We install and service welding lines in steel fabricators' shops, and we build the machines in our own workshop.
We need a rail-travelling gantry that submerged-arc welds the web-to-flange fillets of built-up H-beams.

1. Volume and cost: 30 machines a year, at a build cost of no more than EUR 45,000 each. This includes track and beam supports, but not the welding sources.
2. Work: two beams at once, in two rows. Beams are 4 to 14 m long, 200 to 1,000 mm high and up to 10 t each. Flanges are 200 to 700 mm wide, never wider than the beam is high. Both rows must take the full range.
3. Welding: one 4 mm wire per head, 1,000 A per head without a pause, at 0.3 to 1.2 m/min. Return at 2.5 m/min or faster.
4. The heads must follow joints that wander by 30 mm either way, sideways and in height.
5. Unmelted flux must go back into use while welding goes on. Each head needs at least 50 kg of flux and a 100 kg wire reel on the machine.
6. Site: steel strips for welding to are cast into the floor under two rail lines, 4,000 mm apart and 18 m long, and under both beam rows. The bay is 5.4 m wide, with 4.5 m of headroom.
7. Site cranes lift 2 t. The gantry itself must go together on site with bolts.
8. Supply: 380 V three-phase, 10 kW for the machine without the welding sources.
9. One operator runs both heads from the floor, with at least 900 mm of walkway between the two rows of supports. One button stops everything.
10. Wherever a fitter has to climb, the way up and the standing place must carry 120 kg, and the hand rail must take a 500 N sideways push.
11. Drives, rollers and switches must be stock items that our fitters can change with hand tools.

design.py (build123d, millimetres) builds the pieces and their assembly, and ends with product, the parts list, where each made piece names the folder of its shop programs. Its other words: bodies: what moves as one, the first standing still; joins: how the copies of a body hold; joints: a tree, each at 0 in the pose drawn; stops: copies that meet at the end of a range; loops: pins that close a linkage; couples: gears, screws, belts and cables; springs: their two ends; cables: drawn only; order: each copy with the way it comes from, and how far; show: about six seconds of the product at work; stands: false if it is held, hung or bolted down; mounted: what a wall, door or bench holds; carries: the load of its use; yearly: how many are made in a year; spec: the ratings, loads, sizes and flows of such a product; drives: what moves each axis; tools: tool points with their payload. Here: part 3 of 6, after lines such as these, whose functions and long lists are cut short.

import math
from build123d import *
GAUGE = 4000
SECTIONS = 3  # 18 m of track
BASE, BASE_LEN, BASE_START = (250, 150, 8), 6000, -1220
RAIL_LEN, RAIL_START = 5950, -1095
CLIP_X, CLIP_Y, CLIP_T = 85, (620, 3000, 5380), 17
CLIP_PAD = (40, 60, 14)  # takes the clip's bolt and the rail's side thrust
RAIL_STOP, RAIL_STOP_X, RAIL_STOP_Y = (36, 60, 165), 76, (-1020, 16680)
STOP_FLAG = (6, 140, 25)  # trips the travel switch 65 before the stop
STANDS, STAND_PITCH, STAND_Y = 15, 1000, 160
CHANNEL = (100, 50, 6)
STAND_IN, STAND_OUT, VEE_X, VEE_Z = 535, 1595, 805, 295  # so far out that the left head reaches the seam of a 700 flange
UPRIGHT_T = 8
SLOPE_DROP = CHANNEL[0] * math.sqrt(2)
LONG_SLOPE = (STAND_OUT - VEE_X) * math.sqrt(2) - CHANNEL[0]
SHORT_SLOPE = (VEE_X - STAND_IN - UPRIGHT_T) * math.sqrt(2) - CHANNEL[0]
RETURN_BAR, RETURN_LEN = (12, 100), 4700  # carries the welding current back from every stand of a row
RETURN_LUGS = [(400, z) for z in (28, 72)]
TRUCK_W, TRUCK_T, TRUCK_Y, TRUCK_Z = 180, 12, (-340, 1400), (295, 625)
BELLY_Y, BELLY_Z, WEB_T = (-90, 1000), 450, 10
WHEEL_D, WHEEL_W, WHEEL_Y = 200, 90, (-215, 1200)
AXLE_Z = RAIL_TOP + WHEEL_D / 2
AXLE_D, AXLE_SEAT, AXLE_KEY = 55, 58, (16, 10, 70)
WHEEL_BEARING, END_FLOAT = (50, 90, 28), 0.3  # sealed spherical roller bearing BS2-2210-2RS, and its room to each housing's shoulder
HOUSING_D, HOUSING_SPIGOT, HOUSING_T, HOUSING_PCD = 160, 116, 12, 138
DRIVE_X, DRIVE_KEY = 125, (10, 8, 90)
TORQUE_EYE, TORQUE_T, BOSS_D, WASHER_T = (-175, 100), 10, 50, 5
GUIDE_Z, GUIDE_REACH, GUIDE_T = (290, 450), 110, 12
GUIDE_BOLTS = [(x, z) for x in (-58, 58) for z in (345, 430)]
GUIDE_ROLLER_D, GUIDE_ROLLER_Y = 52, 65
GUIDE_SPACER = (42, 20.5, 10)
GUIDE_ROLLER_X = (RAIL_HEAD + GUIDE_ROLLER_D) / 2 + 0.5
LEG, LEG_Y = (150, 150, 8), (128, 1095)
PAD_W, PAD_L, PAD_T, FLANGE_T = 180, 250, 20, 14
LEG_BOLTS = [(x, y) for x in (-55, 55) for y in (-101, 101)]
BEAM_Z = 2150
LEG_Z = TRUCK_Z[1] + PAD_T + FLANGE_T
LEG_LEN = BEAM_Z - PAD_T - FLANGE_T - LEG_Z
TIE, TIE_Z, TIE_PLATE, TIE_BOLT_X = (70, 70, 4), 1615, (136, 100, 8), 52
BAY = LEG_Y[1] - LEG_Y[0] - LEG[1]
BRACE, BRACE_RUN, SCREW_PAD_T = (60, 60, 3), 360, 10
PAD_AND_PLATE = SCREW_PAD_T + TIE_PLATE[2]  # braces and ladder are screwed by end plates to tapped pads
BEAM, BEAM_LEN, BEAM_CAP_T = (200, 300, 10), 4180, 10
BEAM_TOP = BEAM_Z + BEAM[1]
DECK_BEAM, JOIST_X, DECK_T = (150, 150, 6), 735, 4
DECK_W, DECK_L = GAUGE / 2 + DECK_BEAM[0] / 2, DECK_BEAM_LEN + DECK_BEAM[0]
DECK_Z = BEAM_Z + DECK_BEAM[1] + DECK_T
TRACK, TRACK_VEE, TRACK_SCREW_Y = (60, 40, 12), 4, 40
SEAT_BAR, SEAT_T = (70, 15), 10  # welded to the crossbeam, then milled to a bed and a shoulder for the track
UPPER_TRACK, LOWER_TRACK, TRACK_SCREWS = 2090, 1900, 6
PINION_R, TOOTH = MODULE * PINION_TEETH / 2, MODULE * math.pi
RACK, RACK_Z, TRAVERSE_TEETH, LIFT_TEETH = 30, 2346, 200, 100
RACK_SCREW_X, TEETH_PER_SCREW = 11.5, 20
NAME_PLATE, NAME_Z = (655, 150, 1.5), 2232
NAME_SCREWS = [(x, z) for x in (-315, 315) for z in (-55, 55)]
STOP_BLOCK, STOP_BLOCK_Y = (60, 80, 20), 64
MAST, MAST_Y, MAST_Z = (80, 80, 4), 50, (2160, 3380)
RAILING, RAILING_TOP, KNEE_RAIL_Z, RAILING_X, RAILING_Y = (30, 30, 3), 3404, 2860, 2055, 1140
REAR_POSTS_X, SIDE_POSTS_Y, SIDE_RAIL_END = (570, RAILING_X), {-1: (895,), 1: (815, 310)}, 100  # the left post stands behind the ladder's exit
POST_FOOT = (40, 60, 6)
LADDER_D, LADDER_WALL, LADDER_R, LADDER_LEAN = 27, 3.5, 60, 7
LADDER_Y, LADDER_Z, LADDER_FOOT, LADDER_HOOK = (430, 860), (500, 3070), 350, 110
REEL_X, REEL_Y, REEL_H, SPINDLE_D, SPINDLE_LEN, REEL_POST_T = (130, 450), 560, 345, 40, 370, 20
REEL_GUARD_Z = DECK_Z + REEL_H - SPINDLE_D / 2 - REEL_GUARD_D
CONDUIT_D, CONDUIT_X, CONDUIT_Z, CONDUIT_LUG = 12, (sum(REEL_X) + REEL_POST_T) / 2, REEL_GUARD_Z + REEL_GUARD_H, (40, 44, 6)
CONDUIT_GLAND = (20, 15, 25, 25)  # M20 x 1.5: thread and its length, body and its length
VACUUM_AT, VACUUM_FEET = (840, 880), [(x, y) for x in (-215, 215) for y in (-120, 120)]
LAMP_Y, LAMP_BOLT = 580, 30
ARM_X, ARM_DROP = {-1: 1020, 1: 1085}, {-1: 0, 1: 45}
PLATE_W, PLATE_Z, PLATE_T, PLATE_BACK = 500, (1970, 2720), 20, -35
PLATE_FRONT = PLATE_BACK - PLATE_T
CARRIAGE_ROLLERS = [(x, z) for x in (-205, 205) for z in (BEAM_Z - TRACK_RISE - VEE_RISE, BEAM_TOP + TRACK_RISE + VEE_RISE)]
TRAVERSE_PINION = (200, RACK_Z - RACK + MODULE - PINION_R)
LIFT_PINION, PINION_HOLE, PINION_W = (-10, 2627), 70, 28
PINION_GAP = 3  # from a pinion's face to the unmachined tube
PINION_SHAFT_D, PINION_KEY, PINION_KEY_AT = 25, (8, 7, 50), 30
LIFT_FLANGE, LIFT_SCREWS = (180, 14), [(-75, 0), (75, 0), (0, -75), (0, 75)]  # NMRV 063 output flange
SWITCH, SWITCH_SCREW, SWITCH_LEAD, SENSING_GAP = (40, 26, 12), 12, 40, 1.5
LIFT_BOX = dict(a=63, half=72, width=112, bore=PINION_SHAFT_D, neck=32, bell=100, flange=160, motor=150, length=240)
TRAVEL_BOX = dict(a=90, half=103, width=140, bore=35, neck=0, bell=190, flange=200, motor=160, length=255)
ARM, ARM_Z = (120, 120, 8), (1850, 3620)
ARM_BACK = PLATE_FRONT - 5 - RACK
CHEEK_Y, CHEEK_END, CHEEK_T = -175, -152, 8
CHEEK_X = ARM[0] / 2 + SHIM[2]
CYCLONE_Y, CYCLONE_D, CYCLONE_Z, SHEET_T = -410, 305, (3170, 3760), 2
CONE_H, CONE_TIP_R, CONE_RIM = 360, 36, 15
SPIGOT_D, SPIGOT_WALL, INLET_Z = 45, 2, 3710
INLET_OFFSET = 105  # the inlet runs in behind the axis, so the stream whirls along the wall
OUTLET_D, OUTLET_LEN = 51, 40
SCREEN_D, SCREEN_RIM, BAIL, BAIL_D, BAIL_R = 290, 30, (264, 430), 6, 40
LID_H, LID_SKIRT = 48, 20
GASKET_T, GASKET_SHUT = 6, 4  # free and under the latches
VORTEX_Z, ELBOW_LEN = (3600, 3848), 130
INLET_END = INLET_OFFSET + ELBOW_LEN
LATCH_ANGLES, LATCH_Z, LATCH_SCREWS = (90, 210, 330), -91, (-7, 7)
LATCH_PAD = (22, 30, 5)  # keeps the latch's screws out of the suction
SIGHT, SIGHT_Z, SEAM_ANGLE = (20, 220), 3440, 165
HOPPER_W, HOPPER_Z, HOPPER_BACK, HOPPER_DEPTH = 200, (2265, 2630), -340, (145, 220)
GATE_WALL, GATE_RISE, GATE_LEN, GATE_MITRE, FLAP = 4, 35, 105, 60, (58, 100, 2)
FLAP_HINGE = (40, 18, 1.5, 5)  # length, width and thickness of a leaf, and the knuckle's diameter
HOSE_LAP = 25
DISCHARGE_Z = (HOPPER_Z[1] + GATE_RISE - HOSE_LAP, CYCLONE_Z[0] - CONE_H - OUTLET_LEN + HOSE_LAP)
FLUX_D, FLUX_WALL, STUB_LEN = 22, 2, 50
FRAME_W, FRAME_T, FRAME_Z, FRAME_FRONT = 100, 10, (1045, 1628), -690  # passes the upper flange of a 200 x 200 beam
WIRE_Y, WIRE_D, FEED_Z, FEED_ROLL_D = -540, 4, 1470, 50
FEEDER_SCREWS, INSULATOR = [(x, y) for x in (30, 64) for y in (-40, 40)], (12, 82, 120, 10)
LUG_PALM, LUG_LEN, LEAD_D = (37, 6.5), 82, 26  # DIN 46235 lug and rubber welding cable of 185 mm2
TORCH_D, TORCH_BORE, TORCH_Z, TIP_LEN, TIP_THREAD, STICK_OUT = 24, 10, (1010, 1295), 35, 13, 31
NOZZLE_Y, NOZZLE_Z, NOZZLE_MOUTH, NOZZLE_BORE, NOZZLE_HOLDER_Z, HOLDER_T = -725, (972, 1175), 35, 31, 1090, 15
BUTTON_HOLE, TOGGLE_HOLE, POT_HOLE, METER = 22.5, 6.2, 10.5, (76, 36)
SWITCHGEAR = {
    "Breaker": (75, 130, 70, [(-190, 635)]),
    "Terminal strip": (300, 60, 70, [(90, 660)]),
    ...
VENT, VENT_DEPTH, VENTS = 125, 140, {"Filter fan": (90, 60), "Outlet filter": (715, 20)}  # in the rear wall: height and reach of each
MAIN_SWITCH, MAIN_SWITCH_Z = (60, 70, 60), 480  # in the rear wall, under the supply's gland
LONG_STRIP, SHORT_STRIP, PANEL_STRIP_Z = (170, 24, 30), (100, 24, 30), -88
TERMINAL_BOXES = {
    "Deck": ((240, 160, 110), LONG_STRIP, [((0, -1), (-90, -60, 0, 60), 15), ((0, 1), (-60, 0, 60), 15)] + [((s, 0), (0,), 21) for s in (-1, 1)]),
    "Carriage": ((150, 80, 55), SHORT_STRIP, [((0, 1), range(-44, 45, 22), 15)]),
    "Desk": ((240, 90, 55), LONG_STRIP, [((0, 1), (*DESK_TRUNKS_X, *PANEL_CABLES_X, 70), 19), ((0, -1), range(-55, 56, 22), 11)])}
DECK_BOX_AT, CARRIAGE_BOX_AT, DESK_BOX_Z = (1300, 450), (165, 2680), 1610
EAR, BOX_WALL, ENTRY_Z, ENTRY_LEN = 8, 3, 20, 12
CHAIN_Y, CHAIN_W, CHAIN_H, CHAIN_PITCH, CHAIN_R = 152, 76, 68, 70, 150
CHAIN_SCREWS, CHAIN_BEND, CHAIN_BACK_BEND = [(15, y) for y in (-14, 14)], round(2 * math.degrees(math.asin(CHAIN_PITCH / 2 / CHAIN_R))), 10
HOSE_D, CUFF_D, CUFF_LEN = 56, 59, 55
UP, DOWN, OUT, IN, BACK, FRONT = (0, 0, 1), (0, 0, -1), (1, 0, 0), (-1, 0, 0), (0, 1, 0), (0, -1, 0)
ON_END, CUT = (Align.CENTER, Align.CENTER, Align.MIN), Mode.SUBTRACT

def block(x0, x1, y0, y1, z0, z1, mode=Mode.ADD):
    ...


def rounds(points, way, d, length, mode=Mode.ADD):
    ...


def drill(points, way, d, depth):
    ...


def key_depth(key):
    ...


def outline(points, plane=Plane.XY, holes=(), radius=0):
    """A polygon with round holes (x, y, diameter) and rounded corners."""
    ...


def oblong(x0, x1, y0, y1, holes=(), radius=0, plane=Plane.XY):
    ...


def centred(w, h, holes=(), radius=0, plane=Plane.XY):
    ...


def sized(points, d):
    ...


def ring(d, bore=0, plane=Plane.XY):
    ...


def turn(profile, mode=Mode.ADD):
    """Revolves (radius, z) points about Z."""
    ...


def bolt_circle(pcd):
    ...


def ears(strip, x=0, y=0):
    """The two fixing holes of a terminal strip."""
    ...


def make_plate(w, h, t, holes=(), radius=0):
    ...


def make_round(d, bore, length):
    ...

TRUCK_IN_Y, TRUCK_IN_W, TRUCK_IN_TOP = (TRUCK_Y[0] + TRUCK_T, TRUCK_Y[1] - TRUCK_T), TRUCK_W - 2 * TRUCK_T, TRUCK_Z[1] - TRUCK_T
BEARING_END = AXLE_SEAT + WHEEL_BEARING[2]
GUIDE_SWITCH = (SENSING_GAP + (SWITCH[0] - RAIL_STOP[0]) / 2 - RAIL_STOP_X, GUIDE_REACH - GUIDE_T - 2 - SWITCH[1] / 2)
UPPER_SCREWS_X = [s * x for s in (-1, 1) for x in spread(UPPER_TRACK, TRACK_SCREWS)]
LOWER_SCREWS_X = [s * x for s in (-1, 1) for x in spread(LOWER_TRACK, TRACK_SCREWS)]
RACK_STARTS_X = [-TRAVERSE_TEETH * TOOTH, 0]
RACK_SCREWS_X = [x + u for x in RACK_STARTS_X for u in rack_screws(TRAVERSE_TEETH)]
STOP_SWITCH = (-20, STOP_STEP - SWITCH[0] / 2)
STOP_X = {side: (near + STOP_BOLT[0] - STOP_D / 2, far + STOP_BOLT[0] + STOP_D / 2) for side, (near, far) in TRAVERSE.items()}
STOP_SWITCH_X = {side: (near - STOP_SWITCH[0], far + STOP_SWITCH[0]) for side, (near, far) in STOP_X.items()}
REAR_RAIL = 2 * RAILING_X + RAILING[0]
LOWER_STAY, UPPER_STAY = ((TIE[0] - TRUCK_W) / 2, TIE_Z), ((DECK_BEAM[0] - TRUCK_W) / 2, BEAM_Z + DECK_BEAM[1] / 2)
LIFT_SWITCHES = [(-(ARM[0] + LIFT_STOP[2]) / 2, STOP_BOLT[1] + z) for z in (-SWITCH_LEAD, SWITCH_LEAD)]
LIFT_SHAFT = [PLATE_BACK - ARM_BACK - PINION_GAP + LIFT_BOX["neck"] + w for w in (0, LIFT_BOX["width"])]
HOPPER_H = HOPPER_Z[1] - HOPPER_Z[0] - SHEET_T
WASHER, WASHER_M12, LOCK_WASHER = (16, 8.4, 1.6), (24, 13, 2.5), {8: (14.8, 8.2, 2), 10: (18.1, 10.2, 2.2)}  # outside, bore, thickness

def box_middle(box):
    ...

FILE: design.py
def make_motor(box):
    """Along Z from its flange, terminal box toward +X."""
    r, length, flange = box["motor"] / 2, box["length"], box["flange"] / 2
    cowl = 0.66 * length
    with BuildPart() as part:
        turn([(0, 0), (flange, 0), (flange, 10), (r - 12, 14), (r - 9, 28), (r - 9, cowl), (r, cowl), (r, length - 16), (r - 5, length - 5), (r - 16, length), (0, length)])
        with Locations((0, 0, 28)), PolarLocations(r - 6, 20):
            Box(12, 3, cowl - 28, align=ON_END)
        lid = Plane((r + 34, 0, 76), x_dir=BACK, z_dir=OUT)
        extrude(centred(80, 80, radius=6, plane=lid), -50)
        extrude(centred(84, 84, radius=8, plane=lid), 8)
        rounds([lid.from_local_coords((u, v, 8)) for u, v in bolt_circle(92)], OUT, 8, 2.5)
        rounds([(u, v, 10) for u, v in bolt_circle(2 * flange - 14)], UP, 11, 7)
        drill([(0, 0, 0)], UP, 0.4 * box["a"] + 0.4, length - 8)
        drill([(0, 0, 35)], UP, r + 0.8, cowl - 50)
        drill([(0, 0, length - 36)], UP, 2 * r - 24, 24)
        drill([(u, v, length) for u in (-28, -14, 0, 14, 28) for v in (-28, -14, 14, 28)], DOWN, 9, 13)
    return part.part


def make_rotor(box):
    """Worm, shaft, cage and fan; z = 0 at the motor's flange."""
    r, length, shaft, tip = box["motor"] / 2, box["length"], 0.2 * box["a"] - 0.3, 10.3 - box["half"] - box["bell"]
    cage, fan = (35.3, 0.66 * length - 15.3), (length - 33, length - 15)
    with BuildPart() as part:
        turn([(0, tip), (shaft, tip), (shaft, cage[0]), (r / 2, cage[0]), (r / 2, cage[1]), (shaft, cage[1]), (shaft, fan[0]), (r - 16, fan[0]), (r - 16, fan[0] + 3), (shaft, fan[1]), (0, fan[1])])
    return part.part


# ---------------------------------------------------------------- Other bought units
FEED_TOP, FEED_ROLL_Y, FEED_MOTOR = FRAME_Z[1] - INSULATOR[3] - FEED_Z, -(FEED_ROLL_D + WIRE_D) / 2, (82, 138, 120)
FEED_MOTOR_Z, FEED_MOTOR_SCREWS = 80, bolt_circle(140)  # a flat disc motor, set high to pass the upper flange of a square beam
LINER_Z = (TORCH_Z[0] + TIP_THREAD, FEED_Z - 50)


def make_feeder_body():
    """Gear case, straightener, pressure roll and guides; the wire runs down the Z axis."""
    with BuildPart() as part:
        block(12, 27, -60, 60, -70, FEED_TOP)
        block(27, FEED_MOTOR[0], -58, 58, -45, FEED_TOP)
        drill([(FEED_MOTOR[0], y, FEED_MOTOR_Z + z) for y, z in FEED_MOTOR_SCREWS], IN, 6, 14)
        block(-12, 12, -12, 12, FEED_TOP - 26, FEED_TOP)
        block(-12, 12, -12, 12, -70, -42)
        rounds([(12, y, z) for y, z in ((-15, 102), (15, 76), (-15, 50))], IN, 26, 20)
        rounds([(12, 22, 0)], IN, 40, 22)
        block(-10, 12, 44, 56, -20, 85)
        rounds([(0, 50, 85)], UP, 20, 22)
        drill([(0, 0, -70)], UP, WIRE_D + 1.5, 28)
        drill([(0, 0, LINER_Z[1] - FEED_Z)], DOWN, TORCH_BORE, 20)
        drill([(0, 0, FEED_TOP)], DOWN, 10, 26)
        drill([(12, FEED_ROLL_Y, 0)], OUT, 20.4, 50)
        drill([(x, y, FEED_TOP) for x, y in FEEDER_SCREWS], DOWN, 8, 20)
    return part.part


def make_feeder_motor():
    start, end, d = FEED_MOTOR
    with BuildPart() as part:
        extrude(centred(d + 2, d + 2, sized(FEED_MOTOR_SCREWS, 6.6), 9), 6)
        turn([(0, 0), (d / 2, 0), (d / 2, end - start - 14), (d / 2 - 12, end - start), (0, end - start)])
    return part.part


def make_feed_roll():
    r = FEED_ROLL_D / 2
    with BuildPart() as part:
        turn([(0, -16), (9, -16), (9, -10), (r + 1, -10), (r + 1, -2), (r, -1), (r, 1), (r + 1, 2), (r + 1, 10), (10, 10), (10, 61.8), (0, 61.8)])
    return part.part


GAS_SPRING = 210


def make_gas_spring_case():
    """Hangs from z = 0."""
    with BuildPart() as part:
        turn([(0, 24), (5, 24), (5, 0), (14, 0), (14, -GAS_SPRING), (5.1, -GAS_SPRING), (5.1, -25), (0, -25)])
    return part.part


def make_gas_spring_rod():
    with BuildPart() as part:
        turn([(0, -12), (5, -12), (5, 0), (8, 0), (8, 8), (5, 8), (5, GAS_SPRING), (0, GAS_SPRING)])
    return part.part


TRIM_STUD = 140


def make_trim_knob():
    with BuildPart() as part:
        turn([(0, -TRIM_STUD), (6, -TRIM_STUD), (6, 0), (11, 0), (11, 14), (25, 18), (25, 28), (20, 32), (0, 32)])
        drill([(29 * math.cos(k * math.pi / 3), 29 * math.sin(k * math.pi / 3), 10) for k in range(6)], UP, 18, 25)
    return part.part


def make_contact_tip():
    with BuildPart() as part:
        turn([(2.2, -TIP_LEN), (5, -TIP_LEN), (10, -15), (10, 0), (6, 0), (6, TIP_THREAD), (2.2, TIP_THREAD)])
    return part.part


def make_cable_lug():
    w, t = LUG_PALM
    with BuildPart() as part:
        extrude(oblong(-w / 2, LUG_LEN / 2, -w / 2, w / 2, [(0, 0, 13)], 4), t)
        rounds([(LUG_LEN, 0, LEAD_D / 2 + 0.5)], IN, LEAD_D, LUG_LEN / 2 + 8)
    return part.part

def make_flux_valve():
    """z = 0 is the end of the tube in its socket."""
    with BuildPart() as part:
        turn([(FLUX_D / 2, -20), (14, -20), (14, 0), (17, 3), (17, 32), (FLUX_D / 2, 35), (FLUX_D / 2, 65), (8, 65), (8, 0), (FLUX_D / 2, 0)])
        rounds([(14, 0, 18)], OUT, 12, 12)
        block(26, 29, -8, 8, 10, 80)
    return part.part


def make_lid_latch():
    """The shell lies at x = 0, and its rim at z = 0."""
    hook, pad = GASKET_SHUT + SHEET_T, LATCH_PAD[2]
    with BuildPart() as part:
        block(pad, pad + 2, -11, 11, -106, -34)
        drill([(pad, 0, LATCH_Z + z) for z in LATCH_SCREWS], OUT, 4.5, 2)
        block(pad + 2, 16, -8, 8, -76, -40)
        block(9, 12, -6, 6, -40, hook + 3)
        block(-6, 12, -6, 6, hook, hook + 3)
    return part.part


def make_sight_glass(bezel=False):
    """The glass, or the metal bezel that it is set in."""
    r, (w, h) = CYCLONE_D / 2, SIGHT
    face = Plane.YZ.offset(r + 5)
    with BuildPart() as part:
        if bezel:
            extrude(centred(w + 24, h + 32, radius=8, plane=face), -9)
            rounds([(r + 5, s * w / 2, z * (h / 2 + 10)) for s in (-1, 1) for z in (-1, 1)], OUT, 7, 2)
        extrude(centred(w + 8, h + 8, radius=5, plane=face), -9, mode=CUT if bezel else Mode.ADD)
        drill([(0, 0, -h)], UP, CYCLONE_D, 2 * h)
    return part.part


HOSE_STRETCH, CLIP_BITE = 1, 1.6  # on the diameter


def make_discharge_sleeve():
    return make_round(CUFF_D, OUTLET_D - HOSE_STRETCH, DISCHARGE_Z[1] - DISCHARGE_Z[0])


def make_hinge_leaf(size, pinned, screws=()):
    """Half of a butt hinge about Z, with its leaf along +X: the two outer knuckles with the pin, or the middle one."""
    length, width, t, d = size
    knuckles = [(s * length / 2, s * (length / 6 + 0.1)) for s in (-1, 1)] if pinned else [(-length / 6, length / 6)]
    with BuildPart() as part:
        block(d / 2 + 0.5, width, -t / 2, t / 2, -length / 2, length / 2)
        for ends in knuckles:
            rounds([(0, 0, min(ends))], UP, d, max(ends) - min(ends))
            block(0, width, -t / 2, t / 2, *ends)
        rounds([(0, 0, -length / 2)], UP, d / 2 if pinned else d / 2 + 0.1, length, Mode.ADD if pinned else CUT)
        for x, z in screws:
            drill([(x, -t / 2, z)], BACK, 4.5, t)
    return part.part


def make_hose_cuff():
    return make_round(CUFF_D, SPIGOT_D - HOSE_STRETCH, CUFF_LEN)


def make_hose_clip(d):
    with BuildPart() as part:
        extrude(ring(d + 2, d), 12)
        block(d / 2 + 0.5, d / 2 + 10, -11, 11, 0, 12)
    return part.part


VACUUM_INLET = (0, -245, 640)


def make_vacuum_unit():
    """Dust bin, filter drum and blower."""
    with BuildPart() as part:
        extrude(centred(470, 300, sized(VACUUM_FEET, 9), 15), 6)
        extrude(centred(390, 390, radius=70), 610)
        turn([(0, 610), (190, 610), (190, 625), (143, 700), (143, 870), (149, 870), (149, 885), (143, 885), (143, 975), (150, 975), (150, 995), (120, 1025), (60, 1045), (0, 1048)])
        with Locations((0, 0, 700)), PolarLocations(145, 4, 45):
            Box(8, 12, 275, align=ON_END)
        rounds([(0, -190, 440)], FRONT, 110, 85)
        rounds([(0, -269, 440)], FRONT, 130, 6)
        rounds([(x, -275, 440 + z) for x, z in bolt_circle(116)], FRONT, 9, 4)
        rounds([(*VACUUM_INLET[:2], 440)], UP, SPIGOT_D, VACUUM_INLET[2] - 440)
        drill([VACUUM_INLET], DOWN, SPIGOT_D - 4, 180)
    return part.part


def make_lamp_housing():
    """Hangs from z = 0 and shines toward -Y."""
    with BuildPart() as part:
        extrude(centred(90, 30, sized([(-LAMP_BOLT, 0), (LAMP_BOLT, 0)], 6.6), 3), -3)
        block(-15, 15, -15, -12, -110, -3)
        block(-28, 28, -70, -12, -126, -88)
        loft([centred(110, 80, radius=8, plane=Plane((0, -14, -163), x_dir=OUT, z_dir=FRONT)), centred(165, 122, radius=8, plane=Plane((0, -80, -163), x_dir=OUT, z_dir=FRONT))])
        block(-82, 82, -92, -80, -224, -102)
        block(-73, 73, -92, -88, -215, -111, CUT)
    return part.part


def make_lamp_glass():
    with BuildPart() as part:
        block(-73, 73, -91, -88, -215, -111)
    return part.part


def make_pendant():
    with BuildPart() as part:
        extrude(centred(46, 50, radius=6), 105)
        rounds([(0, 0, 105)], UP, 20, 14)
        rounds([(x, -25, z) for x in (-11, 11) for z in (20, 42, 64, 86)], FRONT, 14, 3)
    return part.part


def make_button(mushroom=False):
    """22 mm push button with its contact block; z = 0 is the fascia's face."""
    cap = [(14, 6), (9, 6), (9, 14), (15, 14), (15, 20), (9, 25), (0, 26)] if mushroom else [(14, 6), (11, 7), (10, 11), (0, 12)]
    with BuildPart() as part:
        turn([(0, -42), (9, -42), (9, -16), (11, -16), (11, 0), (14, 0)] + cap)
    return part.part


def make_toggle():
    with BuildPart() as part:
        block(-6.5, 6.5, -4, 4, -13, -SHEET_T)
        block(-5, 5, -0.4, 0.4, -18, -13)
        turn([(0, -SHEET_T), (3, -SHEET_T), (3, 7), (1.4, 7), (2, 19), (0, 20.5)])
    return part.part


def make_potentiometer():
    with BuildPart() as part:
        turn([(0, -24), (12, -24), (12, -SHEET_T), (5, -SHEET_T), (5, 7), (3, 7), (3, 18), (0, 18)])
    return part.part


def make_dial():
    """Its skirt holds the nut of the potentiometer."""
    with BuildPart() as part:
        turn([(5, 0), (20, 0), (20, 3), (13, 7), (12, 22), (0, 22), (0, 19), (3.1, 19), (3.1, 8), (5, 8)])
    return part.part


def make_meter():
    """Snaps into the fascia by a barb on each end."""
    w, h = METER[0] / 2 - 0.2, METER[1] / 2 - 0.2
    with BuildPart() as part:
        block(-w - 4, w + 4, -h - 3, h + 3, 0, 3)
        block(-w, w, -h, h, -26, 0)
        for s in (-1, 1):
            extrude(outline([(s * w, -SHEET_T), (s * (w + 0.7), -SHEET_T), (s * w, -SHEET_T - 6)], Plane.XZ), 6, both=True)
            block(s * (w - 3), s * (w - 1.2), -h, h, -26, -1, CUT)
    return part.part


def make_plug():
    """Keyed circular connector in its panel socket."""
    with BuildPart() as part:
        turn([(0, -14), (11, -14), (11, 0), (15, 0), (15, 26), (12, 28), (12, 55), (7, 72), (0, 72)])
    return part.part


def make_gland():
    with BuildPart() as part:
        turn([(12.5, -12), (16, -12), (16, 0), (20, 0), (20, 6), (17, 6), (17, 10), (19, 10), (19, 26), (15, 32), (12.5, 32)])
    return part.part


def make_conduit_gland():
    """Clamps the wire's conduit in its lug against the feeder's pull."""
    d, shank, body, length = CONDUIT_GLAND
    with BuildPart() as part:
        turn([(CONDUIT_D / 2, -shank), (d / 2, -shank), (d / 2, 0), (body / 2, 0), (body / 2, length - 4), (body / 2 - 4, length), (CONDUIT_D / 2, length)])
    return part.part


def make_vent(reach):
    """Louvred filter that snaps into the wall by two barbs; z = 0 is the wall's outside."""
    half, rim = VENT / 2 - 0.2, VENT + 24
    with BuildPart() as part:
        extrude(centred(rim, rim, radius=5), 6)
        block(-half, half, -half, half, -reach, 0)
        for y in range(-54, 55, 12):
            block(-58, 58, y - 3.5, y + 3.5, 2, 6, CUT)
        for s in (-1, 1):
            extrude(outline([(s * half, -SHEET_T), (s * (half + 0.7), -SHEET_T), (s * half, -SHEET_T - 6)], Plane.XZ), 10, both=True)
            block(s * (half - 3), s * (half - 1.2), -half, half, -reach, -1, CUT)
    return part.part


def make_main_switch():
    """z = 0 is the wall's outside."""
    w, h, d = MAIN_SWITCH
    with BuildPart() as part:
        extrude(centred(w, h, radius=4, plane=Plane.XY.offset(-SHEET_T)), -d)
        rounds([(0, 0, -SHEET_T)], UP, 22, 10)
    return part.part


def make_switch_handle():
    """Its plate holds the switch's nut; a padlock passes the grip."""
    with BuildPart() as part:
        extrude(centred(66, 66, radius=6), 8)
        rounds([(0, 0, 0)], UP, 54, 16)
        extrude(centred(14, 60, radius=5), 36)
        drill([(-7, 18, 26)], OUT, 8, 14)
        drill([(0, 0, 0)], UP, 22, 10)
    return part.part


LOCK_GRIP = GASKET_SHUT + SHEET_T


def make_lock_body():
    """z = 0 is the door's inside."""
    with BuildPart() as part:
        turn([(6.1, 0.1 - LOCK_GRIP), (14, 0.1 - LOCK_GRIP), (14, 0), (11, 0), (11, 14), (8.1, 14), (8.1, 3), (6.1, 3)])
    return part.part


def make_lock_cam():
    """Spindle for a square key, with its tongue along +X; the tongue's ramps draw the door onto its gasket."""
    with BuildPart() as part:
        turn([(0, -LOCK_GRIP), (6, -LOCK_GRIP), (6, 3.1), (8, 3.1), (8, 6), (0, 6)])
        extrude(centred(8, 8), 13)
        extrude(oblong(-10, 42, -12, 12, radius=4, plane=Plane.XY.offset(-LOCK_GRIP)), -4)
        for s in (-1, 1):
            extrude(outline([(s * 3, -LOCK_GRIP), (s * 12, -LOCK_GRIP), (s * 12, -LOCK_GRIP - 3)], Plane.YZ.offset(14)), 30, mode=CUT)
    return part.part


def make_switchgear(name):
    """Lies on z = 0, with a fixing ear above and below."""
    w, h, d, _ = SWITCHGEAR[name]
    with BuildPart() as part:
        extrude(centred(24, h + 30, [(0, s * (h / 2 + 8), 4.5) for s in (-1, 1)], 3), 3)
        block(-w / 2, w / 2, -h / 2, h / 2, 0, 0.7 * d)
        block(-w / 2, w / 2, -0.3 * h, 0.3 * h, 0, d)
    return part.part


def make_terminal_strip(strip):
    w, h, d = strip
    with BuildPart() as part:
        extrude(centred(w + 4 * EAR, 20, sized(ears(strip), 4.5), 3), BOX_WALL)
        extrude(centred(w, h), d)
        drill([(x, y, d) for x in range(5 - w // 2, w // 2, 5) for y in (-8, 0, 8)], DOWN, 3, 4)
    return part.part


def make_terminal_box(kind):
    (w, h, d), strip, rows = TERMINAL_BOXES[kind]
    with BuildPart() as part:
        extrude(centred(w, h, sized(ears(strip), 4.5), 5), d - BOX_WALL)
        extrude(centred(w - 2 * BOX_WALL, h - 2 * BOX_WALL, radius=2, plane=Plane.XY.offset(BOX_WALL)), d, mode=CUT)
        for (u, v), places, bore in rows:
            roots = [(u * (w / 2 - BOX_WALL) + abs(v) * p, v * (h / 2 - BOX_WALL) + abs(u) * p, ENTRY_Z) for p in places]
            rounds(roots, (u, v, 0), bore + 6, BOX_WALL + ENTRY_LEN)
            drill(roots, (u, v, 0), bore, BOX_WALL + ENTRY_LEN)
    return part.part


def make_box_lid(kind):
    return make_plate(*TERMINAL_BOXES[kind][0][:2], BOX_WALL, radius=5)


def make_grommet(hole, bore, wall):
    r = hole / 2
    with BuildPart() as part:
        turn([(bore / 2, -3), (r + 3, -3), (r + 3, 0), (r, 0), (r, wall), (r + 0.8, wall), (r - 1, wall + 3), (bore / 2, wall + 3)])
    return part.part


def make_tube_plug():
    bore = LADDER_D / 2 - LADDER_WALL + 0.25
    with BuildPart() as part:
        turn([(0, 4), (LADDER_D / 2 - 2, 4), (LADDER_D / 2, 2), (LADDER_D / 2, 0), (bore, 0), (bore, -12), (bore - 1, -14), (bore - 2, -14), (bore - 2, 0), (0, 0)])
    return part.part


def make_chain_link(outer, end=False):
    """Along X from its first pivot; Z runs across the chain. An inner link's pins turn in the outer link's bores."""
    half, rim = CHAIN_W / 2, CHAIN_H / 2
    inside, pivots = half - (3.9 if outer else 8), [(0, 0), (CHAIN_PITCH, 0)]
    with BuildPart() as part:
        for s in (-1, 1):
            with BuildSketch(Plane.XY.offset(s * inside)):
                SlotCenterPoint((CHAIN_PITCH / 2, 0), (0, 0), CHAIN_H)
                if outer:
                    with Locations(*pivots):
                        Circle(10.1, mode=CUT)
            extrude(amount=s * 3.9)
            block(CHAIN_PITCH / 2 - 7, CHAIN_PITCH / 2 + 7, s * (rim - 7), s * (rim - 2), -inside, inside)
            if not outer:
                rounds([(x, y, s * inside) for x, y in pivots], (0, 0, s), 20, 9.5)
        if end:
            block(0, CHAIN_PITCH / 2 + 7, -rim, 3 - rim, -inside, inside)
            drill([(x, -rim, z) for x, z in CHAIN_SCREWS], BACK, 6.6, 3)
    return part.part


# ---------------------------------------------------------------- Places and order of assembly
PLACES, BODIES = {}, {"track": []}
JOINS, JOINTS, LOOPS, COUPLES, STOPS, SPRINGS, DRIVES, TOOLS, FLOWS, MOUNTED = ([] for _ in range(10))
HANDS = {-1: "left", 1: "right"}
NAMED = {}  # copies that cables and ratings refer to
ACROSS, FACING, LEVEL = dict(z=OUT, x=BACK, y=UP), dict(z=FRONT, x=OUT, y=UP), dict(z=UP, x=OUT, y=BACK)


def back(way):
    return tuple(-v for v in way)


def join(kind, some, others):
    JOINS.extend([a, b, kind] for a in some for b in others)


def join_each(kind, some, others):
    JOINS.extend([a, b, kind] for a, b in zip(some, others, strict=True))


class Unit:
    """A sub-assembly and its steps. Places are given as for the right-hand unit; side = -1 mirrors them."""

    def __init__(self, name, body, origin=(0, 0, 0), side=1):
        self.name, self.body, self.origin, self.side, self.steps = name, body, Vector(origin), side, []

    def part(self, name, body=None, origin=(0, 0, 0)):
        return Unit(f"{self.name} {name}", body or self.body, self.origin + Vector(origin), self.side)

    def view(self, origin=(0, 0, 0), side=1, name=None, body=None):
        """Another origin and hand for steps that go on in this unit's order."""
        other = Unit(name or self.name, body or self.body, origin, side)
        other.steps = self.steps
        return other

    def way(self, v):
        x, y, z = Vector(v)
        return [self.side * x, y, z]

    def at(self, point):
        return [round(v, 3) for v in self.way(self.origin + Vector(point))]

    def place(self, piece, spot, z=UP, x=None, y=None, t=0, body=None):
        """With all three axes given, a piece of thickness t is turned over where the mirror asks for it."""
        origin, z = Vector(self.at(spot)), Vector(self.way(z)).normalized()
        x, y = (v and Vector(self.way(v)).normalized() for v in (x, y))
        if x and y and x.cross(y).dot(z) < 0:
            origin, z = origin + z * t, -z
        x = x or (y.cross(z) if y else Vector(BACK if abs(z.X) > 0.5 else OUT))
        PLACES.setdefault(piece, []).append(Plane(origin, x_dir=x - z * x.dot(z), z_dir=z).location)
        name = f"{piece}-{len(PLACES[piece])}"
        BODIES.setdefault(body or self.body, []).append(name)
        return name

    def step(self, names, come=UP, travel=100, path=None):
        route = {"path": [self.way(v) for v in path]} if path else {"from": self.way(come), "travel": travel}
        self.steps.append({"put": list(names), **route})
        return names

    def put(self, piece, spots, come=UP, travel=100, path=None, **axes):
        return self.step([self.place(piece, spot, **axes) for spot in spots], come, travel, path)

    def screws(self, piece, spots, way, travel=70, **axes):
        """Screws and nuts go on along their own axis."""
        return self.put(piece, spots, way, travel, z=way, **axes)

    def take(self, unit, come=UP, travel=100, path=None):
        self.steps.append({"group": unit.name, "steps": unit.steps})
        self.step(["@" + unit.name], come, travel, path)

    def joint(self, name, kind, on, spot, axis, **more):
        JOINTS.append({"name": name, "type": kind, "on": on, "moves": name, "at": self.at(spot), "axis": self.way(axis), **more})


def fit_switch(unit, spot, face, along):
    name = unit.put("Limit switch", [spot], face, 40, z=face, x=along)
    unit.screws("Pan screw M4x10", [Vector(spot) + Vector(along) * s + Vector(face) * SWITCH[2] / 2 for s in (-SWITCH_SCREW, SWITCH_SCREW)], face, 30)
    return name


def fit_strip(unit, strip, spot, face, up):
    along = Vector(up).cross(Vector(face))
    unit.put("Long terminals" if strip is LONG_STRIP else "Short terminals", [spot], face, 200, z=face, y=up)
    unit.screws("Pan screw M4x10", [Vector(spot) + along * x + Vector(face) * BOX_WALL for x, _ in ears(strip)], face, 200)


def fit_terminal_box(unit, kind, spot, face, up):
    """The strip's two screws pass through the floor and hold the box too."""
    (_, _, depth), strip, _ = TERMINAL_BOXES[kind]
    unit.put(kind + " box", [spot], face, 250, z=face, y=up)
    fit_strip(unit, strip, Vector(spot) + Vector(face) * BOX_WALL, face, up)
    unit.put(kind + " box lid", [Vector(spot) + Vector(face) * (depth - BOX_WALL)], face, 200, z=face, y=up)


def fit_cuff(unit, pipe, spot, way):
    """The suction hose's end, pushed onto a pipe as far as the spot and clipped."""
    cuff = unit.put("Hose cuff", [spot], way, 80, z=way)
    join("press", cuff, pipe)
    join("clamp", cuff, unit.put("Hose clip", [Vector(spot) + Vector(way) * 6], way, 80, z=way, x=BACK if way == OUT else OUT))


def fit_end_screw(unit, washer, d, length, spot, way, body):
    """Holds a turning shaft in its hollow shaft, under a lock washer."""
    for piece, height in ((washer, 0), (f"Lock washer M{d}", WASHER_T), (f"Cap screw M{d}x{length}", WASHER_T + LOCK_WASHER[d][2])):
        unit.screws(piece, [Vector(spot) + Vector(way) * height], way, 40, body=body)


def fit_fork(arm, unit, heights, path):
    """Slides a forked unit over the arm, shims it and bolts it on."""
    arm.take(unit, path=path)
    for way in (IN, OUT):
        arm.put("Cheek shim", [(way[0] * ARM[0] / 2, CHEEK_Y, z) for z in heights], path=[(0, 0, heights[1] - heights[0] + 50), (way[0] * 60, 0, 0), (way[0] * 300, -150, 0)], z=way)
        arm.screws("Bolt M8x20", [(way[0] * (CHEEK_X + CHEEK_T), CHEEK_Y, z) for z in heights], way, 40)


def weld_ladder_pads(unit, support, x, z):
    join("weld", support, unit.view((GAUGE / 2 + TRUCK_W / 2, 0, 0), -1).put("Ladder pad", [(x, y, z) for y in LADDER_Y], OUT, z=OUT))


def fit_track_roller(unit, kind, name, spot, way, through):
    """A stud-type roller that stands out along the way, with its nut behind the plate."""
    roller = unit.place(kind + " roller", spot, z=way, body=name)
    unit.step([unit.place(kind + " roller stud", spot, z=way), roller], way, 70)
    unit.screws("Stud nut", [Vector(spot) - Vector(way) * through], back(way), 40)
    unit.joint(name, "hinge", unit.body, spot, way)
    return roller


def fit_gearmotor(unit, kind, box, name, spot, out, motor_way, worm_way, key_way, box_way, ratio):
    """Case, wheel, motor and rotor of one gearmotor, whose output is the body `name`."""
    axis = Vector(spot) + Vector(out) * box_middle(box) + Vector(worm_way) * box["a"] + Vector(motor_way) * box["bell"]
    shell = unit.place(f"{HANDS[unit.side].title()} {kind.lower()} gear case", spot, z=out, x=motor_way)
    wheel = unit.place(kind + " worm wheel", spot, z=out, x=key_way, body=name)
    motor = unit.place(kind + " motor", axis, z=motor_way, x=box_way)
    rotor = unit.place(kind + " rotor", axis, z=motor_way, body=name + " rotor")
    unit.step([shell, wheel, motor, rotor], out, 200)
    unit.joint(name + " rotor", "hinge", unit.body, axis, motor_way)
    COUPLES.append({"follows": name + " rotor", "drive": name, "ratio": ratio, "between": [rotor, wheel], "unit": True})
    NAMED[kind, unit.side] = axis + Vector(motor_way) * 76 + Vector(box_way) * (box["motor"] / 2 + 22)
    return motor, rotor, wheel


def lay_track(site):
    for s in HANDS:
        x = s * GAUGE / 2
        bases = [site.put("Rail base", [(x, BASE_START + k * BASE_LEN, BASE[1] / 2)], travel=200, z=BACK, x=OUT, y=UP, t=BASE_LEN)[0] for k in range(SECTIONS)]
        MOUNTED.extend(bases)  # bases and stands are welded to plates that are cast into the floor
        for base, y, way, stop in zip((bases[0], bases[-1]), (BASE_START, BASE_START + SECTIONS * BASE_LEN), (FRONT, BACK), RAIL_STOP_Y):
            join("weld", [base], site.put("Base cap", [(x, y, BASE[1] / 2)], way, z=way, x=OUT))
            if s > 0:
                NAMED["stop", way] = site.put("Rail stop", [(x - RAIL_STOP_X, stop + way[1] * RAIL_STOP[1] / 2, BASE[1])], travel=200)
                spot = (x - RAIL_STOP_X - (RAIL_STOP[0] + STOP_FLAG[0]) / 2, stop + way[1] * (RAIL_STOP[1] - STOP_FLAG[1] / 2), BASE[1] + RAIL_STOP[2] - STOP_FLAG[2])
                join("weld", NAMED["stop", way], [base] + site.put("Stop flag", [spot], IN))
        NAMED["base", s] = bases
        NAMED["rail", s] = [site.put("Rail", [(x, RAIL_START + k * RAIL_LEN, BASE[1])], travel=200, z=BACK, x=OUT, y=UP, t=RAIL_LEN)[0] for k in range(SECTIONS)]
        join_each("weld", NAMED["rail", s][:-1], NAMED["rail", s][1:])  # butt joints, welded hot and ground flush
    for way in (IN, OUT):
        spots = [(s * GAUGE / 2 + way[0] * CLIP_X, BASE_START + k * BASE_LEN + y, BASE[1]) for s in HANDS for k in range(SECTIONS) for y in CLIP_Y]
        each = lambda kind: [name for s in HANDS for name in NAMED[kind, s] for _ in CLIP_Y]
        join_each("weld", site.put("Clip pad", spots, way, 60, x=way), each("base"))
        join_each("clamp", site.put("Rail clip", [(x, y, z + CLIP_PAD[2]) for x, y, z in spots], travel=40, x=way), each("rail"))
        site.screws("Bolt M12x30", [(x, y, z + CLIP_PAD[2] + CLIP_T) for x, y, z in spots], UP, 50)


def weld_stands(site, side):
    row = site.view(side=side)
    w, lean = CHANNEL[0], SLOPE_DROP / 2
    each = lambda x, z, y=0: [(x, STAND_Y + k * STAND_PITCH + y, z) for k in range(STANDS)]
    posts = row.put(HANDS[side].title() + " post", each(STAND_OUT - w / 2, 0), y=FRONT)
    feet = row.put("Stand foot", each(STAND_IN + w / 2, 0), y=FRONT)
    ties = row.put("Stand tie", each(STAND_IN, VEE_Z - w / 2), FRONT, z=OUT, y=FRONT)
    uprights = row.put("Stand upright", each(STAND_IN + UPRIGHT_T / 2, VEE_Z, -CHANNEL[1] / 2), FRONT, x=OUT)
    longs = row.put("Long slope", each(VEE_X + lean, VEE_Z), FRONT, z=(1, 0, 1), x=(-1, 0, 1), y=FRONT, t=LONG_SLOPE)
    shorts = row.put("Short slope", each(VEE_X - lean, VEE_Z), FRONT, z=(-1, 0, 1), x=(1, 0, 1), y=FRONT, t=SHORT_SLOPE)
    for some, others in ((posts, ties), (feet, ties), (uprights, ties), (longs, ties), (longs, posts), (shorts, ties), (shorts, uprights)):
        join_each("weld", some, others)
    MOUNTED.extend(posts + feet)
    start, t = STAND_Y - CHANNEL[1], RETURN_BAR[0]
    bars = [row.put("Return bar", [(STAND_OUT + t * (side > 0), start + k * RETURN_LEN, 0)], OUT, z=BACK, y=UP)[0] for k in range(SECTIONS)]
    join_each("weld", bars[:-1], bars[1:])
    join_each("weld", posts, [bars[k * STAND_PITCH // RETURN_LEN] for k in range(STANDS)])
    row.put("Cable lug", [(STAND_OUT + t, start + y, z) for y, z in RETURN_LUGS], OUT, z=OUT, x=BACK)
    row.screws("Bolt M12x20", [(STAND_OUT + t + LUG_PALM[1], start + y, z) for y, z in RETURN_LUGS], OUT, 50)


def build_end_carriage(side):
    hand = HANDS[side]
    truck = Unit(hand + " end carriage", "travel", (GAUGE / 2, 0, 0), side)
    half, middle = TRUCK_W / 2, (TRUCK_Z[0] + TRUCK_IN_TOP) / 2
    sides = truck.put("Truck side", [(-half, 0, 0)], t=TRUCK_T, **ACROSS)
    webs = truck.put("Truck diaphragm", [(0, BELLY_Y[0], middle), (0, BELLY_Y[1] + WEB_T, middle)], OUT, 200, t=WEB_T, **FACING)
    belly = truck.put("Truck belly", [(0, sum(BELLY_Y) / 2, BELLY_Z)], OUT, 200)
    sides = sides + truck.put("Truck side", [(half - TRUCK_T, 0, 0)], OUT, t=TRUCK_T, **ACROSS)
    top = truck.put("Truck top", [(0, 0, TRUCK_IN_TOP)], y=BACK)
    ends = [truck.put("Guide end" if side > 0 else "Truck end", [(0, y, 0)], way, z=way, y=UP)[0] for y, way in zip(TRUCK_IN_Y, (FRONT, BACK))]
    join("weld", sides, webs + belly + top + ends)
    join("weld", top, ends + truck.put("Leg pad", [(0, y, TRUCK_Z[1]) for y in LEG_Y]))
    eye = Vector(half, WHEEL_Y[1] + TORQUE_EYE[0], AXLE_Z + TORQUE_EYE[1])
    join("weld", sides[1:], truck.put("Torque boss", [eye], OUT, z=OUT))
    if side < 0:
        weld_ladder_pads(truck, sides[1:], 0, LADDER_Z[0])

    for y, driven in zip(WHEEL_Y, (False, True)):
        name, centre = f"{hand} {'drive' if driven else 'idler'} wheel", Vector(0, y, AXLE_Z)
        wheel = truck.put("Wheel", [centre], DOWN, 250, z=OUT, x=UP, body=name)
        shaft = Unit(name + " axle", name, truck.origin + centre, side)
        axle = shaft.put("Drive axle" if driven else "Idler axle", [(0, 0, 0)], z=OUT, x=UP)
        shaft.put("Axle key", [(0, 0, AXLE_D / 2 - key_depth(AXLE_KEY))], travel=30, z=OUT, x=UP)
        truck.take(shaft, IN, 350)
        join("press", axle, wheel)
        # A sleeve presses each bearing on by its inner ring, against the axle's other end
        for way in (IN, OUT):
            seat = centre + Vector(way) * AXLE_SEAT
            rings = truck.step([truck.place("Wheel bearing inner", seat, z=way, body=name), truck.place("Wheel bearing outer", seat, z=way)], way, 220)
            join("press", axle, rings[:1])
        for way in (IN, OUT):
            face = centre + Vector(way) * half
            if driven and way == OUT:
                unit = truck.part("drive housing")
                housing = unit.put("Drive housing", [face], z=way, x=UP)
                join("press", housing, unit.put("Lip seal", [centre + Vector(BEARING_END + END_FLOAT + 4, 0, 0)], IN, 60, z=way))
                truck.take(unit, way, 220)
            else:
                truck.put("Closed housing", [face], way, z=way, x=UP)
            truck.screws("Bolt M10x25", [face + Vector(way[0] * HOUSING_T, u, v) for u, v in bolt_circle(HOUSING_PCD)], way)
        truck.joint(name, "hinge", "travel", centre, (-side, 0, 0))
        rail, per_degree = NAMED["rail", side][0], math.radians(WHEEL_D / 2)
        if driven and side > 0:
            COUPLES.append({"follows": "travel", "drive": name, "ratio": per_degree, "between": [rail, wheel[0]], "friction": True, "planet": True})
        else:
            COUPLES.append({"follows": name, "drive": "travel", "ratio": 1 / per_degree, "between": [wheel[0], rail], "friction": True, "planet": True})

    width = TRAVEL_BOX["width"]
    truck.put("Drive key", [centre + Vector(DRIVE_X + width / 2, 0, TRAVEL_BOX["bore"] / 2 - key_depth(DRIVE_KEY))], travel=30, z=OUT, x=UP, body=name)
    motor, rotor, _ = fit_gearmotor(truck, "Travel", TRAVEL_BOX, name, centre + Vector(DRIVE_X, 0, 0), OUT, BACK, UP, UP, UP, 290)
    truck.screws("Bolt M16x30", [eye + Vector(DRIVE_X - half, 0, 0)], OUT)
    fit_end_screw(truck, "End washer", 10, 25, centre + Vector(DRIVE_X + width, 0, 0), OUT, name)
    DRIVES.append({"joint": name, "by": [motor, rotor], "rated": 500, "peak": 750, "speed": 29, "brake": False})

    # Only the right rail guides the gantry
    for y, way in zip(TRUCK_Y, (FRONT, BACK)) if side > 0 else ():
        end, out = "front" if way == FRONT else "rear", Vector(way)
        guide = truck.part(end + " guide", origin=(0, y, 0))
        plate = guide.put("Guide plate", [(0, 0, 0)], z=way, y=UP)
        NAMED["shelf", way] = guide.put("Guide shelf", [out * GUIDE_T + Vector(0, 0, GUIDE_Z[0])], way, y=way)
        join("weld", plate, NAMED["shelf", way])
        for x, which in ((-GUIDE_ROLLER_X, "inner"), (GUIDE_ROLLER_X, "outer")):
            spot = out * GUIDE_ROLLER_Y + Vector(x, 0, GUIDE_Z[0] - GUIDE_SPACER[2])
            guide.put("Guide spacer", [spot], DOWN, 40)
            fit_track_roller(guide, "Guide", f"{end} {which} guide roller", spot, DOWN, GUIDE_SPACER[2] + GUIDE_T)
        fit_switch(guide, out * (GUIDE_T + GUIDE_SWITCH[1]) + Vector(GUIDE_SWITCH[0], 0, GUIDE_Z[0] + GUIDE_T), UP, OUT)
        truck.take(guide, way)
        truck.screws("Bolt M10x25", [out * GUIDE_T + Vector(x, y, z) for x, z in GUIDE_BOLTS], way)
    return truck


def erect_legs(site, side):
    frame = site.view((GAUGE / 2, 0, 0), side, HANDS[side])
    for y, facing, which in zip(LEG_Y, (BACK, FRONT), ("front", "rear")):
        leg = frame.part(which + " leg", origin=(0, y, LEG_Z))
        post = leg.put("Leg", [(0, 0, 0)], y=facing)
        join("weld", post, leg.put("Leg flange", [(0, 0, -FLANGE_T)], DOWN) + leg.put("Leg flange", [(0, 0, LEG_LEN)]))
        if which == "rear":
            join("weld", post, leg.put("Brace pad", [(-LEG[0] / 2, 0, BEAM_Z - BRACE_RUN + PAD_AND_PLATE - LEG_Z)], IN, z=IN))
        frame.take(leg)
        frame.screws("Bolt M16x30", [(u, y + v, LEG_Z) for u, v in LEG_BOLTS], UP)
    tie, start, t = frame.part("tie"), LEG_Y[0] + LEG[1] / 2, TIE_PLATE[2]
    bar = tie.put("Side tie", [(0, start + t, TIE_Z)], z=BACK)
    join("weld", bar, tie.put("Tie plate", [(0, start, TIE_Z)], FRONT, z=BACK, x=OUT) + tie.put("Tie plate", [(0, start + BAY, TIE_Z)], BACK, z=FRONT, x=OUT))
    if side < 0:
        weld_ladder_pads(tie, bar, *LOWER_STAY)
    frame.take(tie, OUT, 200)
    for y, way in ((start + t, BACK), (start + BAY - t, FRONT)):
        frame.screws("Cap screw M8x16", [(x, y, TIE_Z) for x in (-TIE_BOLT_X, TIE_BOLT_X)], way)

def build_platform():
    deck = Unit("platform", "travel")
    middle, half = BEAM_Z + DECK_BEAM[1] / 2, GAUGE / 2
    beam = deck.put("Crossbeam", [(0, 0, BEAM_Z)])
    joists = deck.put("Deck beam", [(x, BEAM[0], middle) for x in (-half, -JOIST_X, 0, JOIST_X, half)], BACK, z=BACK, y=DOWN)
    rear = deck.put("Rear beam", [(-DECK_W, LEG_Y[1], middle)], BACK, z=OUT)
    join("weld", beam + rear, joists)
    weld_ladder_pads(deck, joists[:1], *UPPER_STAY)
    tracks = (("Upper", UPPER_TRACK, BEAM_TOP, UP, UPPER_SCREWS_X), ("Lower", LOWER_TRACK, BEAM_Z, DOWN, LOWER_SCREWS_X))
    for which, length, z, way, _ in tracks:
        for x in (-length, 0):
            join("weld", beam, deck.put(which + " seat", [(x, 0, z)], way, z=OUT, x=BACK, y=way, t=length))
    for side, side_beam, joist in ((-1, joists[0], joists[1]), (1, joists[4], joists[3])):
        end = deck.view(side=side)
        cap = end.put("Beam cap", [(BEAM_LEN / 2, BEAM[0] / 2, BEAM_Z + BEAM[1] / 2)], OUT, t=BEAM_CAP_T, **ACROSS)
        join("weld", beam, cap)
        join("weld", rear, end.put("Rear cap", [(DECK_W, LEG_Y[1], middle)], OUT, z=OUT))
        pads = end.put("Leg pad", [(half, y, BEAM_Z - PAD_T) for y in LEG_Y], DOWN)
        join_each("weld", pads, beam + rear)
        join("weld", rear, end.put("Brace pad", [(half - LEG[0] / 2 - BRACE_RUN + PAD_AND_PLATE, LEG_Y[1], BEAM_Z)], DOWN, z=DOWN, x=BACK))
        plate = end.put("Deck plate", [(0, 0, DECK_Z - DECK_T)], t=DECK_T, **LEVEL)
        join("weld", plate, beam + rear + [side_beam, joist])
        NAMED["deck plate", side] = plate
        for x, way in zip(STOP_X[side], (IN, OUT)):
            NAMED["block", side, way] = end.put("Stop block", [(x, STOP_BLOCK_Y, BEAM_TOP)], z=BACK, x=way, y=UP, t=STOP_BLOCK[2])
            join("weld", beam, NAMED["block", side, way])
        stand = end.put("Reel post", [(x, REEL_Y, DECK_Z) for x in REEL_X], t=REEL_POST_T, **ACROSS)
        join("weld", plate, stand)
        guard = end.put("Reel guard", [(REEL_X[0], REEL_Y, REEL_GUARD_Z)], FRONT, z=BACK, x=IN, y=UP)
        join("weld", guard, stand[:1] + end.put("Conduit lug", [(CONDUIT_X, REEL_Y + CONDUIT_LUG[2] / 2, CONDUIT_Z)], OUT, t=CONDUIT_LUG[2], **FACING))
        spots = [(x, RAILING_Y) for x in REAR_POSTS_X] + [(RAILING_X, y) for y in SIDE_POSTS_Y[side]]
        feet = end.put("Post foot", [(x, y, DECK_Z) for x, y in spots])
        join("weld", plate, feet)
        NAMED["posts", side] = end.put("Railing post", [(x, y, DECK_Z + POST_FOOT[2]) for x, y in spots])
        join_each("weld", feet, NAMED["posts", side])
    join("weld", cap, deck.put("Mast", [(BEAM_LEN / 2 + BEAM_CAP_T + MAST[0] / 2, MAST_Y, MAST_Z[0])], OUT))
    top = RAILING_TOP - RAILING[1] / 2
    rail = deck.put("Rear rail", [(-REAR_RAIL / 2, RAILING_Y, top)], z=OUT)
    for side, piece in ((-1, "Short rail"), (1, "Long rail")):
        join("weld", rail, NAMED["posts", side][:2])
        join("weld", deck.put(piece, [(side * RAILING_X, RAILING_Y - RAILING[0] / 2, top)], z=FRONT), rail + NAMED["posts", side][2:])
    # The knee rails lie on the posts' inner faces
    low = deck.put("Rear rail", [(-REAR_RAIL / 2, RAILING_Y - RAILING[0], KNEE_RAIL_Z)], FRONT, z=OUT)
    for side, piece in ((-1, "Short knee rail"), (1, "Long knee rail")):
        join("weld", low, NAMED["posts", side][:2])
        join("weld", deck.put(piece, [(side * (RAILING_X - RAILING[0]), RAILING_Y - 1.5 * RAILING[0], KNEE_RAIL_Z)], (-side, 0, 0), z=FRONT), low + NAMED["posts", side][2:])

    for which, length, z, way, xs in tracks:
        for x in (-length, 0):
            deck.put(which + " track", [(x, 0, z + way[2] * SEAT_T)], way, z=OUT, x=BACK, y=way, t=length)
        deck.screws("Cap screw M10x35", [(x, TRACK_SCREW_Y, z + way[2] * (SEAT_T + TRACK[2])) for x in xs], way, 60)
    NAMED["racks"] = [deck.put("Traverse rack", [(x, 0, RACK_Z)], FRONT, z=OUT, x=DOWN, y=FRONT, t=TRAVERSE_TEETH * TOOTH)[0] for x in RACK_STARTS_X]
    deck.screws("Flat screw M8x40", [(x, -RACK, RACK_Z - RACK_SCREW_X) for x in RACK_SCREWS_X], FRONT)
    deck.put("Name plate", [(0, 0, NAME_Z)], FRONT, **FACING)
    deck.screws("Pan screw M4x8", [(x, -NAME_PLATE[2], NAME_Z + z) for x, z in NAME_SCREWS], FRONT, 30)
    for side in HANDS:
        end = deck.view(side=side)
        for x in STOP_SWITCH_X[side]:
            fit_switch(end, (x, STOP_BLOCK_Y + STOP_BLOCK[2], BEAM_TOP + STOP_SWITCH[1]), BACK, UP)
        end.put("Reel spindle", [(REEL_X[0] - 15, REEL_Y, DECK_Z + REEL_H)], OUT, 400, z=OUT)
        end.screws("Bolt M8x20", [(x + REEL_POST_T / 2, REEL_Y, DECK_Z + REEL_H + SPINDLE_D / 2 + 20) for x in REEL_X], UP)
        for piece, way in (("Conduit gland", FRONT), ("Conduit gland nut", BACK)):
            end.screws(piece, [(CONDUIT_X, REEL_Y + way[1] * CONDUIT_LUG[2] / 2, CONDUIT_Z)], way, 40, x=UP)
    # The mast shuts the right end of the tracks, so both carriages roll on from the left
    for side in (1, -1):
        deck.take(build_carriage(side), IN, BEAM_LEN / 2 + side * ARM_X[side] + PLATE_W)
    return deck


def fit_pinion(unit, piece, name, face, way, tooth, shaft):
    """The keyed pinion shaft goes into the hollow shaft and is drawn home by a washer and screw."""
    face, out, keyed = Vector(face), Vector(way), unit.part("pinion", name)
    pinion = keyed.put(piece, [face], z=way, x=tooth)
    keyed.put("Pinion key", [face + out * (shaft[0] + PINION_KEY_AT) + Vector(tooth) * (PINION_SHAFT_D / 2 - key_depth(PINION_KEY))], tooth, 30, z=way, x=tooth)
    unit.take(keyed, back(way), 220)
    fit_end_screw(unit, "Shaft washer", 8, 20, face + out * shaft[1], way, name)
    JOINTS.append({"name": name, "type": "hinge", "on": unit.body, "moves": name, "at": unit.at(face), "axis": list(BACK)})
    return pinion[0]


def mesh_angle(offset):
    """The turn that sets a tooth of the pinion in a gap of the rack that lies this far along it."""
    return ((offset + TOOTH / 2) % TOOTH - TOOTH / 2) / PINION_R


def build_carriage(side):
    hand = HANDS[side]
    cart = Unit(hand + " carriage", hand + " traverse", (ARM_X[side], 0, 0), side)
    plate = cart.put("Carriage plate", [(0, PLATE_BACK, 0)], t=PLATE_T, **FACING)
    for (x, z), y, way, rack in ((TRAVERSE_PINION, PLATE_BACK, BACK, UP), (LIFT_PINION, PLATE_FRONT, FRONT, OUT)):
        join("weld", plate, cart.put("Pinion guard", [(x, y, z)], way, z=way, y=rack))
    for k, (x, z) in enumerate(CARRIAGE_ROLLERS, 1):
        fit_track_roller(cart, "Vee", f"{hand} carriage roller {k}", (x, PLATE_BACK, z), BACK, PLATE_T)
    for x, z in LIFT_SWITCHES:
        fit_switch(cart, (x, PLATE_FRONT, z), FRONT, OUT)
    (x, z), a = LIFT_PINION, mesh_angle(-ARM_DROP[side])
    tooth, drive, name = (math.cos(a), 0, math.sin(a)), cart.part("lift drive"), hand + " lift pinion"
    NAMED["lift motor", side] = fit_gearmotor(drive, "Lift", LIFT_BOX, name, (x, PLATE_BACK, z), BACK, IN, UP, tooth, UP, 300)[:2]
    NAMED["lift pinion", side] = fit_pinion(drive, "Lift pinion", name, (x, ARM_BACK + PINION_GAP, z), BACK, tooth, LIFT_SHAFT)
    cart.take(drive, BACK, 150)
    for u, v in LIFT_SCREWS:
        cart.put("Lock nut M10", [(x + u, PLATE_BACK + LIFT_FLANGE[1], z + v)], Vector(u, 0, v).normalized(), 40, z=BACK)
    cart.screws("Bolt M10x50", [(x + u, PLATE_FRONT, z + v) for u, v in LIFT_SCREWS], FRONT)
    fit_terminal_box(cart, "Carriage", (CARRIAGE_BOX_AT[0], PLATE_BACK, CARRIAGE_BOX_AT[1]), BACK, UP)
    return cart


def build_cyclone(arm):
    cyclone = arm.part("cyclone", origin=(0, CYCLONE_Y, 0))
    r, low, rim = CYCLONE_D / 2, CYCLONE_Z[0] - CONE_H, CYCLONE_Z[1]
    shell = cyclone.put(HANDS[arm.side].title() + " cyclone shell", [(0, 0, CYCLONE_Z[0])], x=OUT)
    cone = cyclone.put("Cyclone cone", [(0, 0, low + SHEET_T)], DOWN)
    outlet = cyclone.put("Cone outlet", [(0, 0, low - OUTLET_LEN)], DOWN)
    join("weld", cone, shell + outlet)
    cheeks = [cyclone.put("Cyclone cheek", [(way[0] * CHEEK_X, -CYCLONE_Y, 0)], BACK, z=way, x=BACK, y=UP, t=CHEEK_T)[0] for way in (IN, OUT)]
    inlet = cyclone.put("Spigot pipe", [(INLET_END, INLET_OFFSET, INLET_Z)], OUT, 150, z=IN, x=BACK)
    latches = [Vector(OUT).rotate(Axis.Z, a) for a in LATCH_ANGLES]
    join("weld", shell, cheeks + inlet + [cyclone.put("Latch pad", [out * r + Vector(0, 0, rim + LATCH_Z)], out, 20, z=out, y=UP)[0] for out in latches])
    join("glue", shell, cyclone.step([cyclone.place(piece, (0, 0, SIGHT_Z), x=IN) for piece in ("Sight glass", "Sight bezel")], IN, 40))
    seat = (SCREEN_D / 2 - CONE_TIP_R) / (r - SHEET_T - CONE_TIP_R) * (CONE_H - SHEET_T - CONE_RIM)
    basket = cyclone.part("basket", origin=(0, 0, low + SHEET_T + seat))
    screen = basket.put("Flux screen", [(0, 0, 0)])
    join("weld", screen, basket.put("Screen bail", [(0, 0, SHEET_T)], z=OUT, x=UP) + basket.put("Screen rim", [(0, 0, SHEET_T)], travel=500))
    cyclone.take(basket, UP, 700)
    join("rests", screen, cone)
    cover = cyclone.part("lid")
    lid = cover.put("Cyclone lid", [(0, 0, rim + GASKET_SHUT + LID_H)], z=DOWN)
    vortex = cover.put("Vortex pipe", [(0, 0, VORTEX_Z[0])], travel=260, x=FRONT)
    join("weld", vortex, lid + cover.put("Spigot pipe", [(0, ELBOW_LEN, VORTEX_Z[1])], BACK, z=FRONT, x=UP))
    gasket = cover.put("Lid gasket", [(0, 0, rim + GASKET_SHUT - GASKET_T)], DOWN, 200)
    join("glue", lid, gasket)
    join("rests", gasket, shell)
    cyclone.take(cover, UP, 200)
    for out in latches:
        cyclone.put("Lid latch", [out * r + Vector(0, 0, rim)], out, 40, x=out)
        cyclone.screws("Pan screw M4x6", [out * (r + LATCH_PAD[2] + 2) + Vector(0, 0, rim + LATCH_Z + z) for z in LATCH_SCREWS], out, 30, x=UP)
    NAMED["sleeve", arm.side] = sleeve = cyclone.put("Discharge sleeve", [(0, 0, DISCHARGE_Z[0])], DOWN, 60)
    join("press", sleeve, outlet)
    for z in (DISCHARGE_Z[1] - HOSE_LAP, DISCHARGE_Z[0]):
        join("clamp", sleeve, cyclone.put("Hose clip", [(0, 0, z + 6)], DOWN, 220, x=BACK))
    fit_cuff(cyclone, inlet, (INLET_END - CUFF_LEN + 5, INLET_OFFSET, INLET_Z), OUT)
    NAMED["cone", arm.side] = cone[0]
    FLOWS.append({"of": "air", "bar": 0.2, "in": cyclone.at((INLET_END - 5, INLET_OFFSET, INLET_Z)), "out": cyclone.at((0, ELBOW_LEN - 5, VORTEX_Z[1])),
                  "open": {HANDS[arm.side] + " flux gate": 90 - GATE_MITRE}, "bore": NOZZLE_BORE})
    return cyclone


def fit_gate(hopper):
    """The hopper's top with the pipe from the cyclone, and the flap on that pipe's mitre."""
    name, (_, _, t, knuckle), slope = HANDS[hopper.side] + " flux gate", FLAP_HINGE, math.radians(GATE_MITRE)
    gate, y, mouth = hopper.part("top", origin=(0, 0, HOPPER_H)), CYCLONE_Y - HOPPER_BACK, SHEET_T + GATE_RISE
    top = gate.put("Hopper top", [(0, 0, 0)], y=BACK)
    pipe = gate.put("Gate pipe", [(0, y, mouth)], DOWN, z=DOWN, x=IN)
    x = (OUTLET_D + t) / 2
    pin = Vector(x, y, mouth - GATE_LEN + x * math.tan(slope) - (FLAP[2] + t / 2) / math.cos(slope))
    leaves = gate.step([gate.place("Flap hinge pin leaf", pin, z=BACK, x=UP), gate.place("Flap hinge leaf", pin, z=BACK, x=DOWN, body=name)], OUT, 40)
    flap = gate.put("Gate flap", [pin - Vector(t / 2, 0, (knuckle + 1 + FLAP[1]) / 2)], DOWN, z=IN, y=UP, body=name)
    join("weld", pipe, top + leaves[:1])
    join("weld", flap, leaves[1:])
    join("press", NAMED["sleeve", gate.side], pipe)
    gate.joint(name, "hinge", gate.body, pin, (0, gate.side, 0), range=[0, 90 - GATE_MITRE], holds_by="load")
    STOPS.append({"joint": name, "at": 90 - GATE_MITRE, "between": flap + pipe})
    hopper.take(gate, UP, 200)
    return top
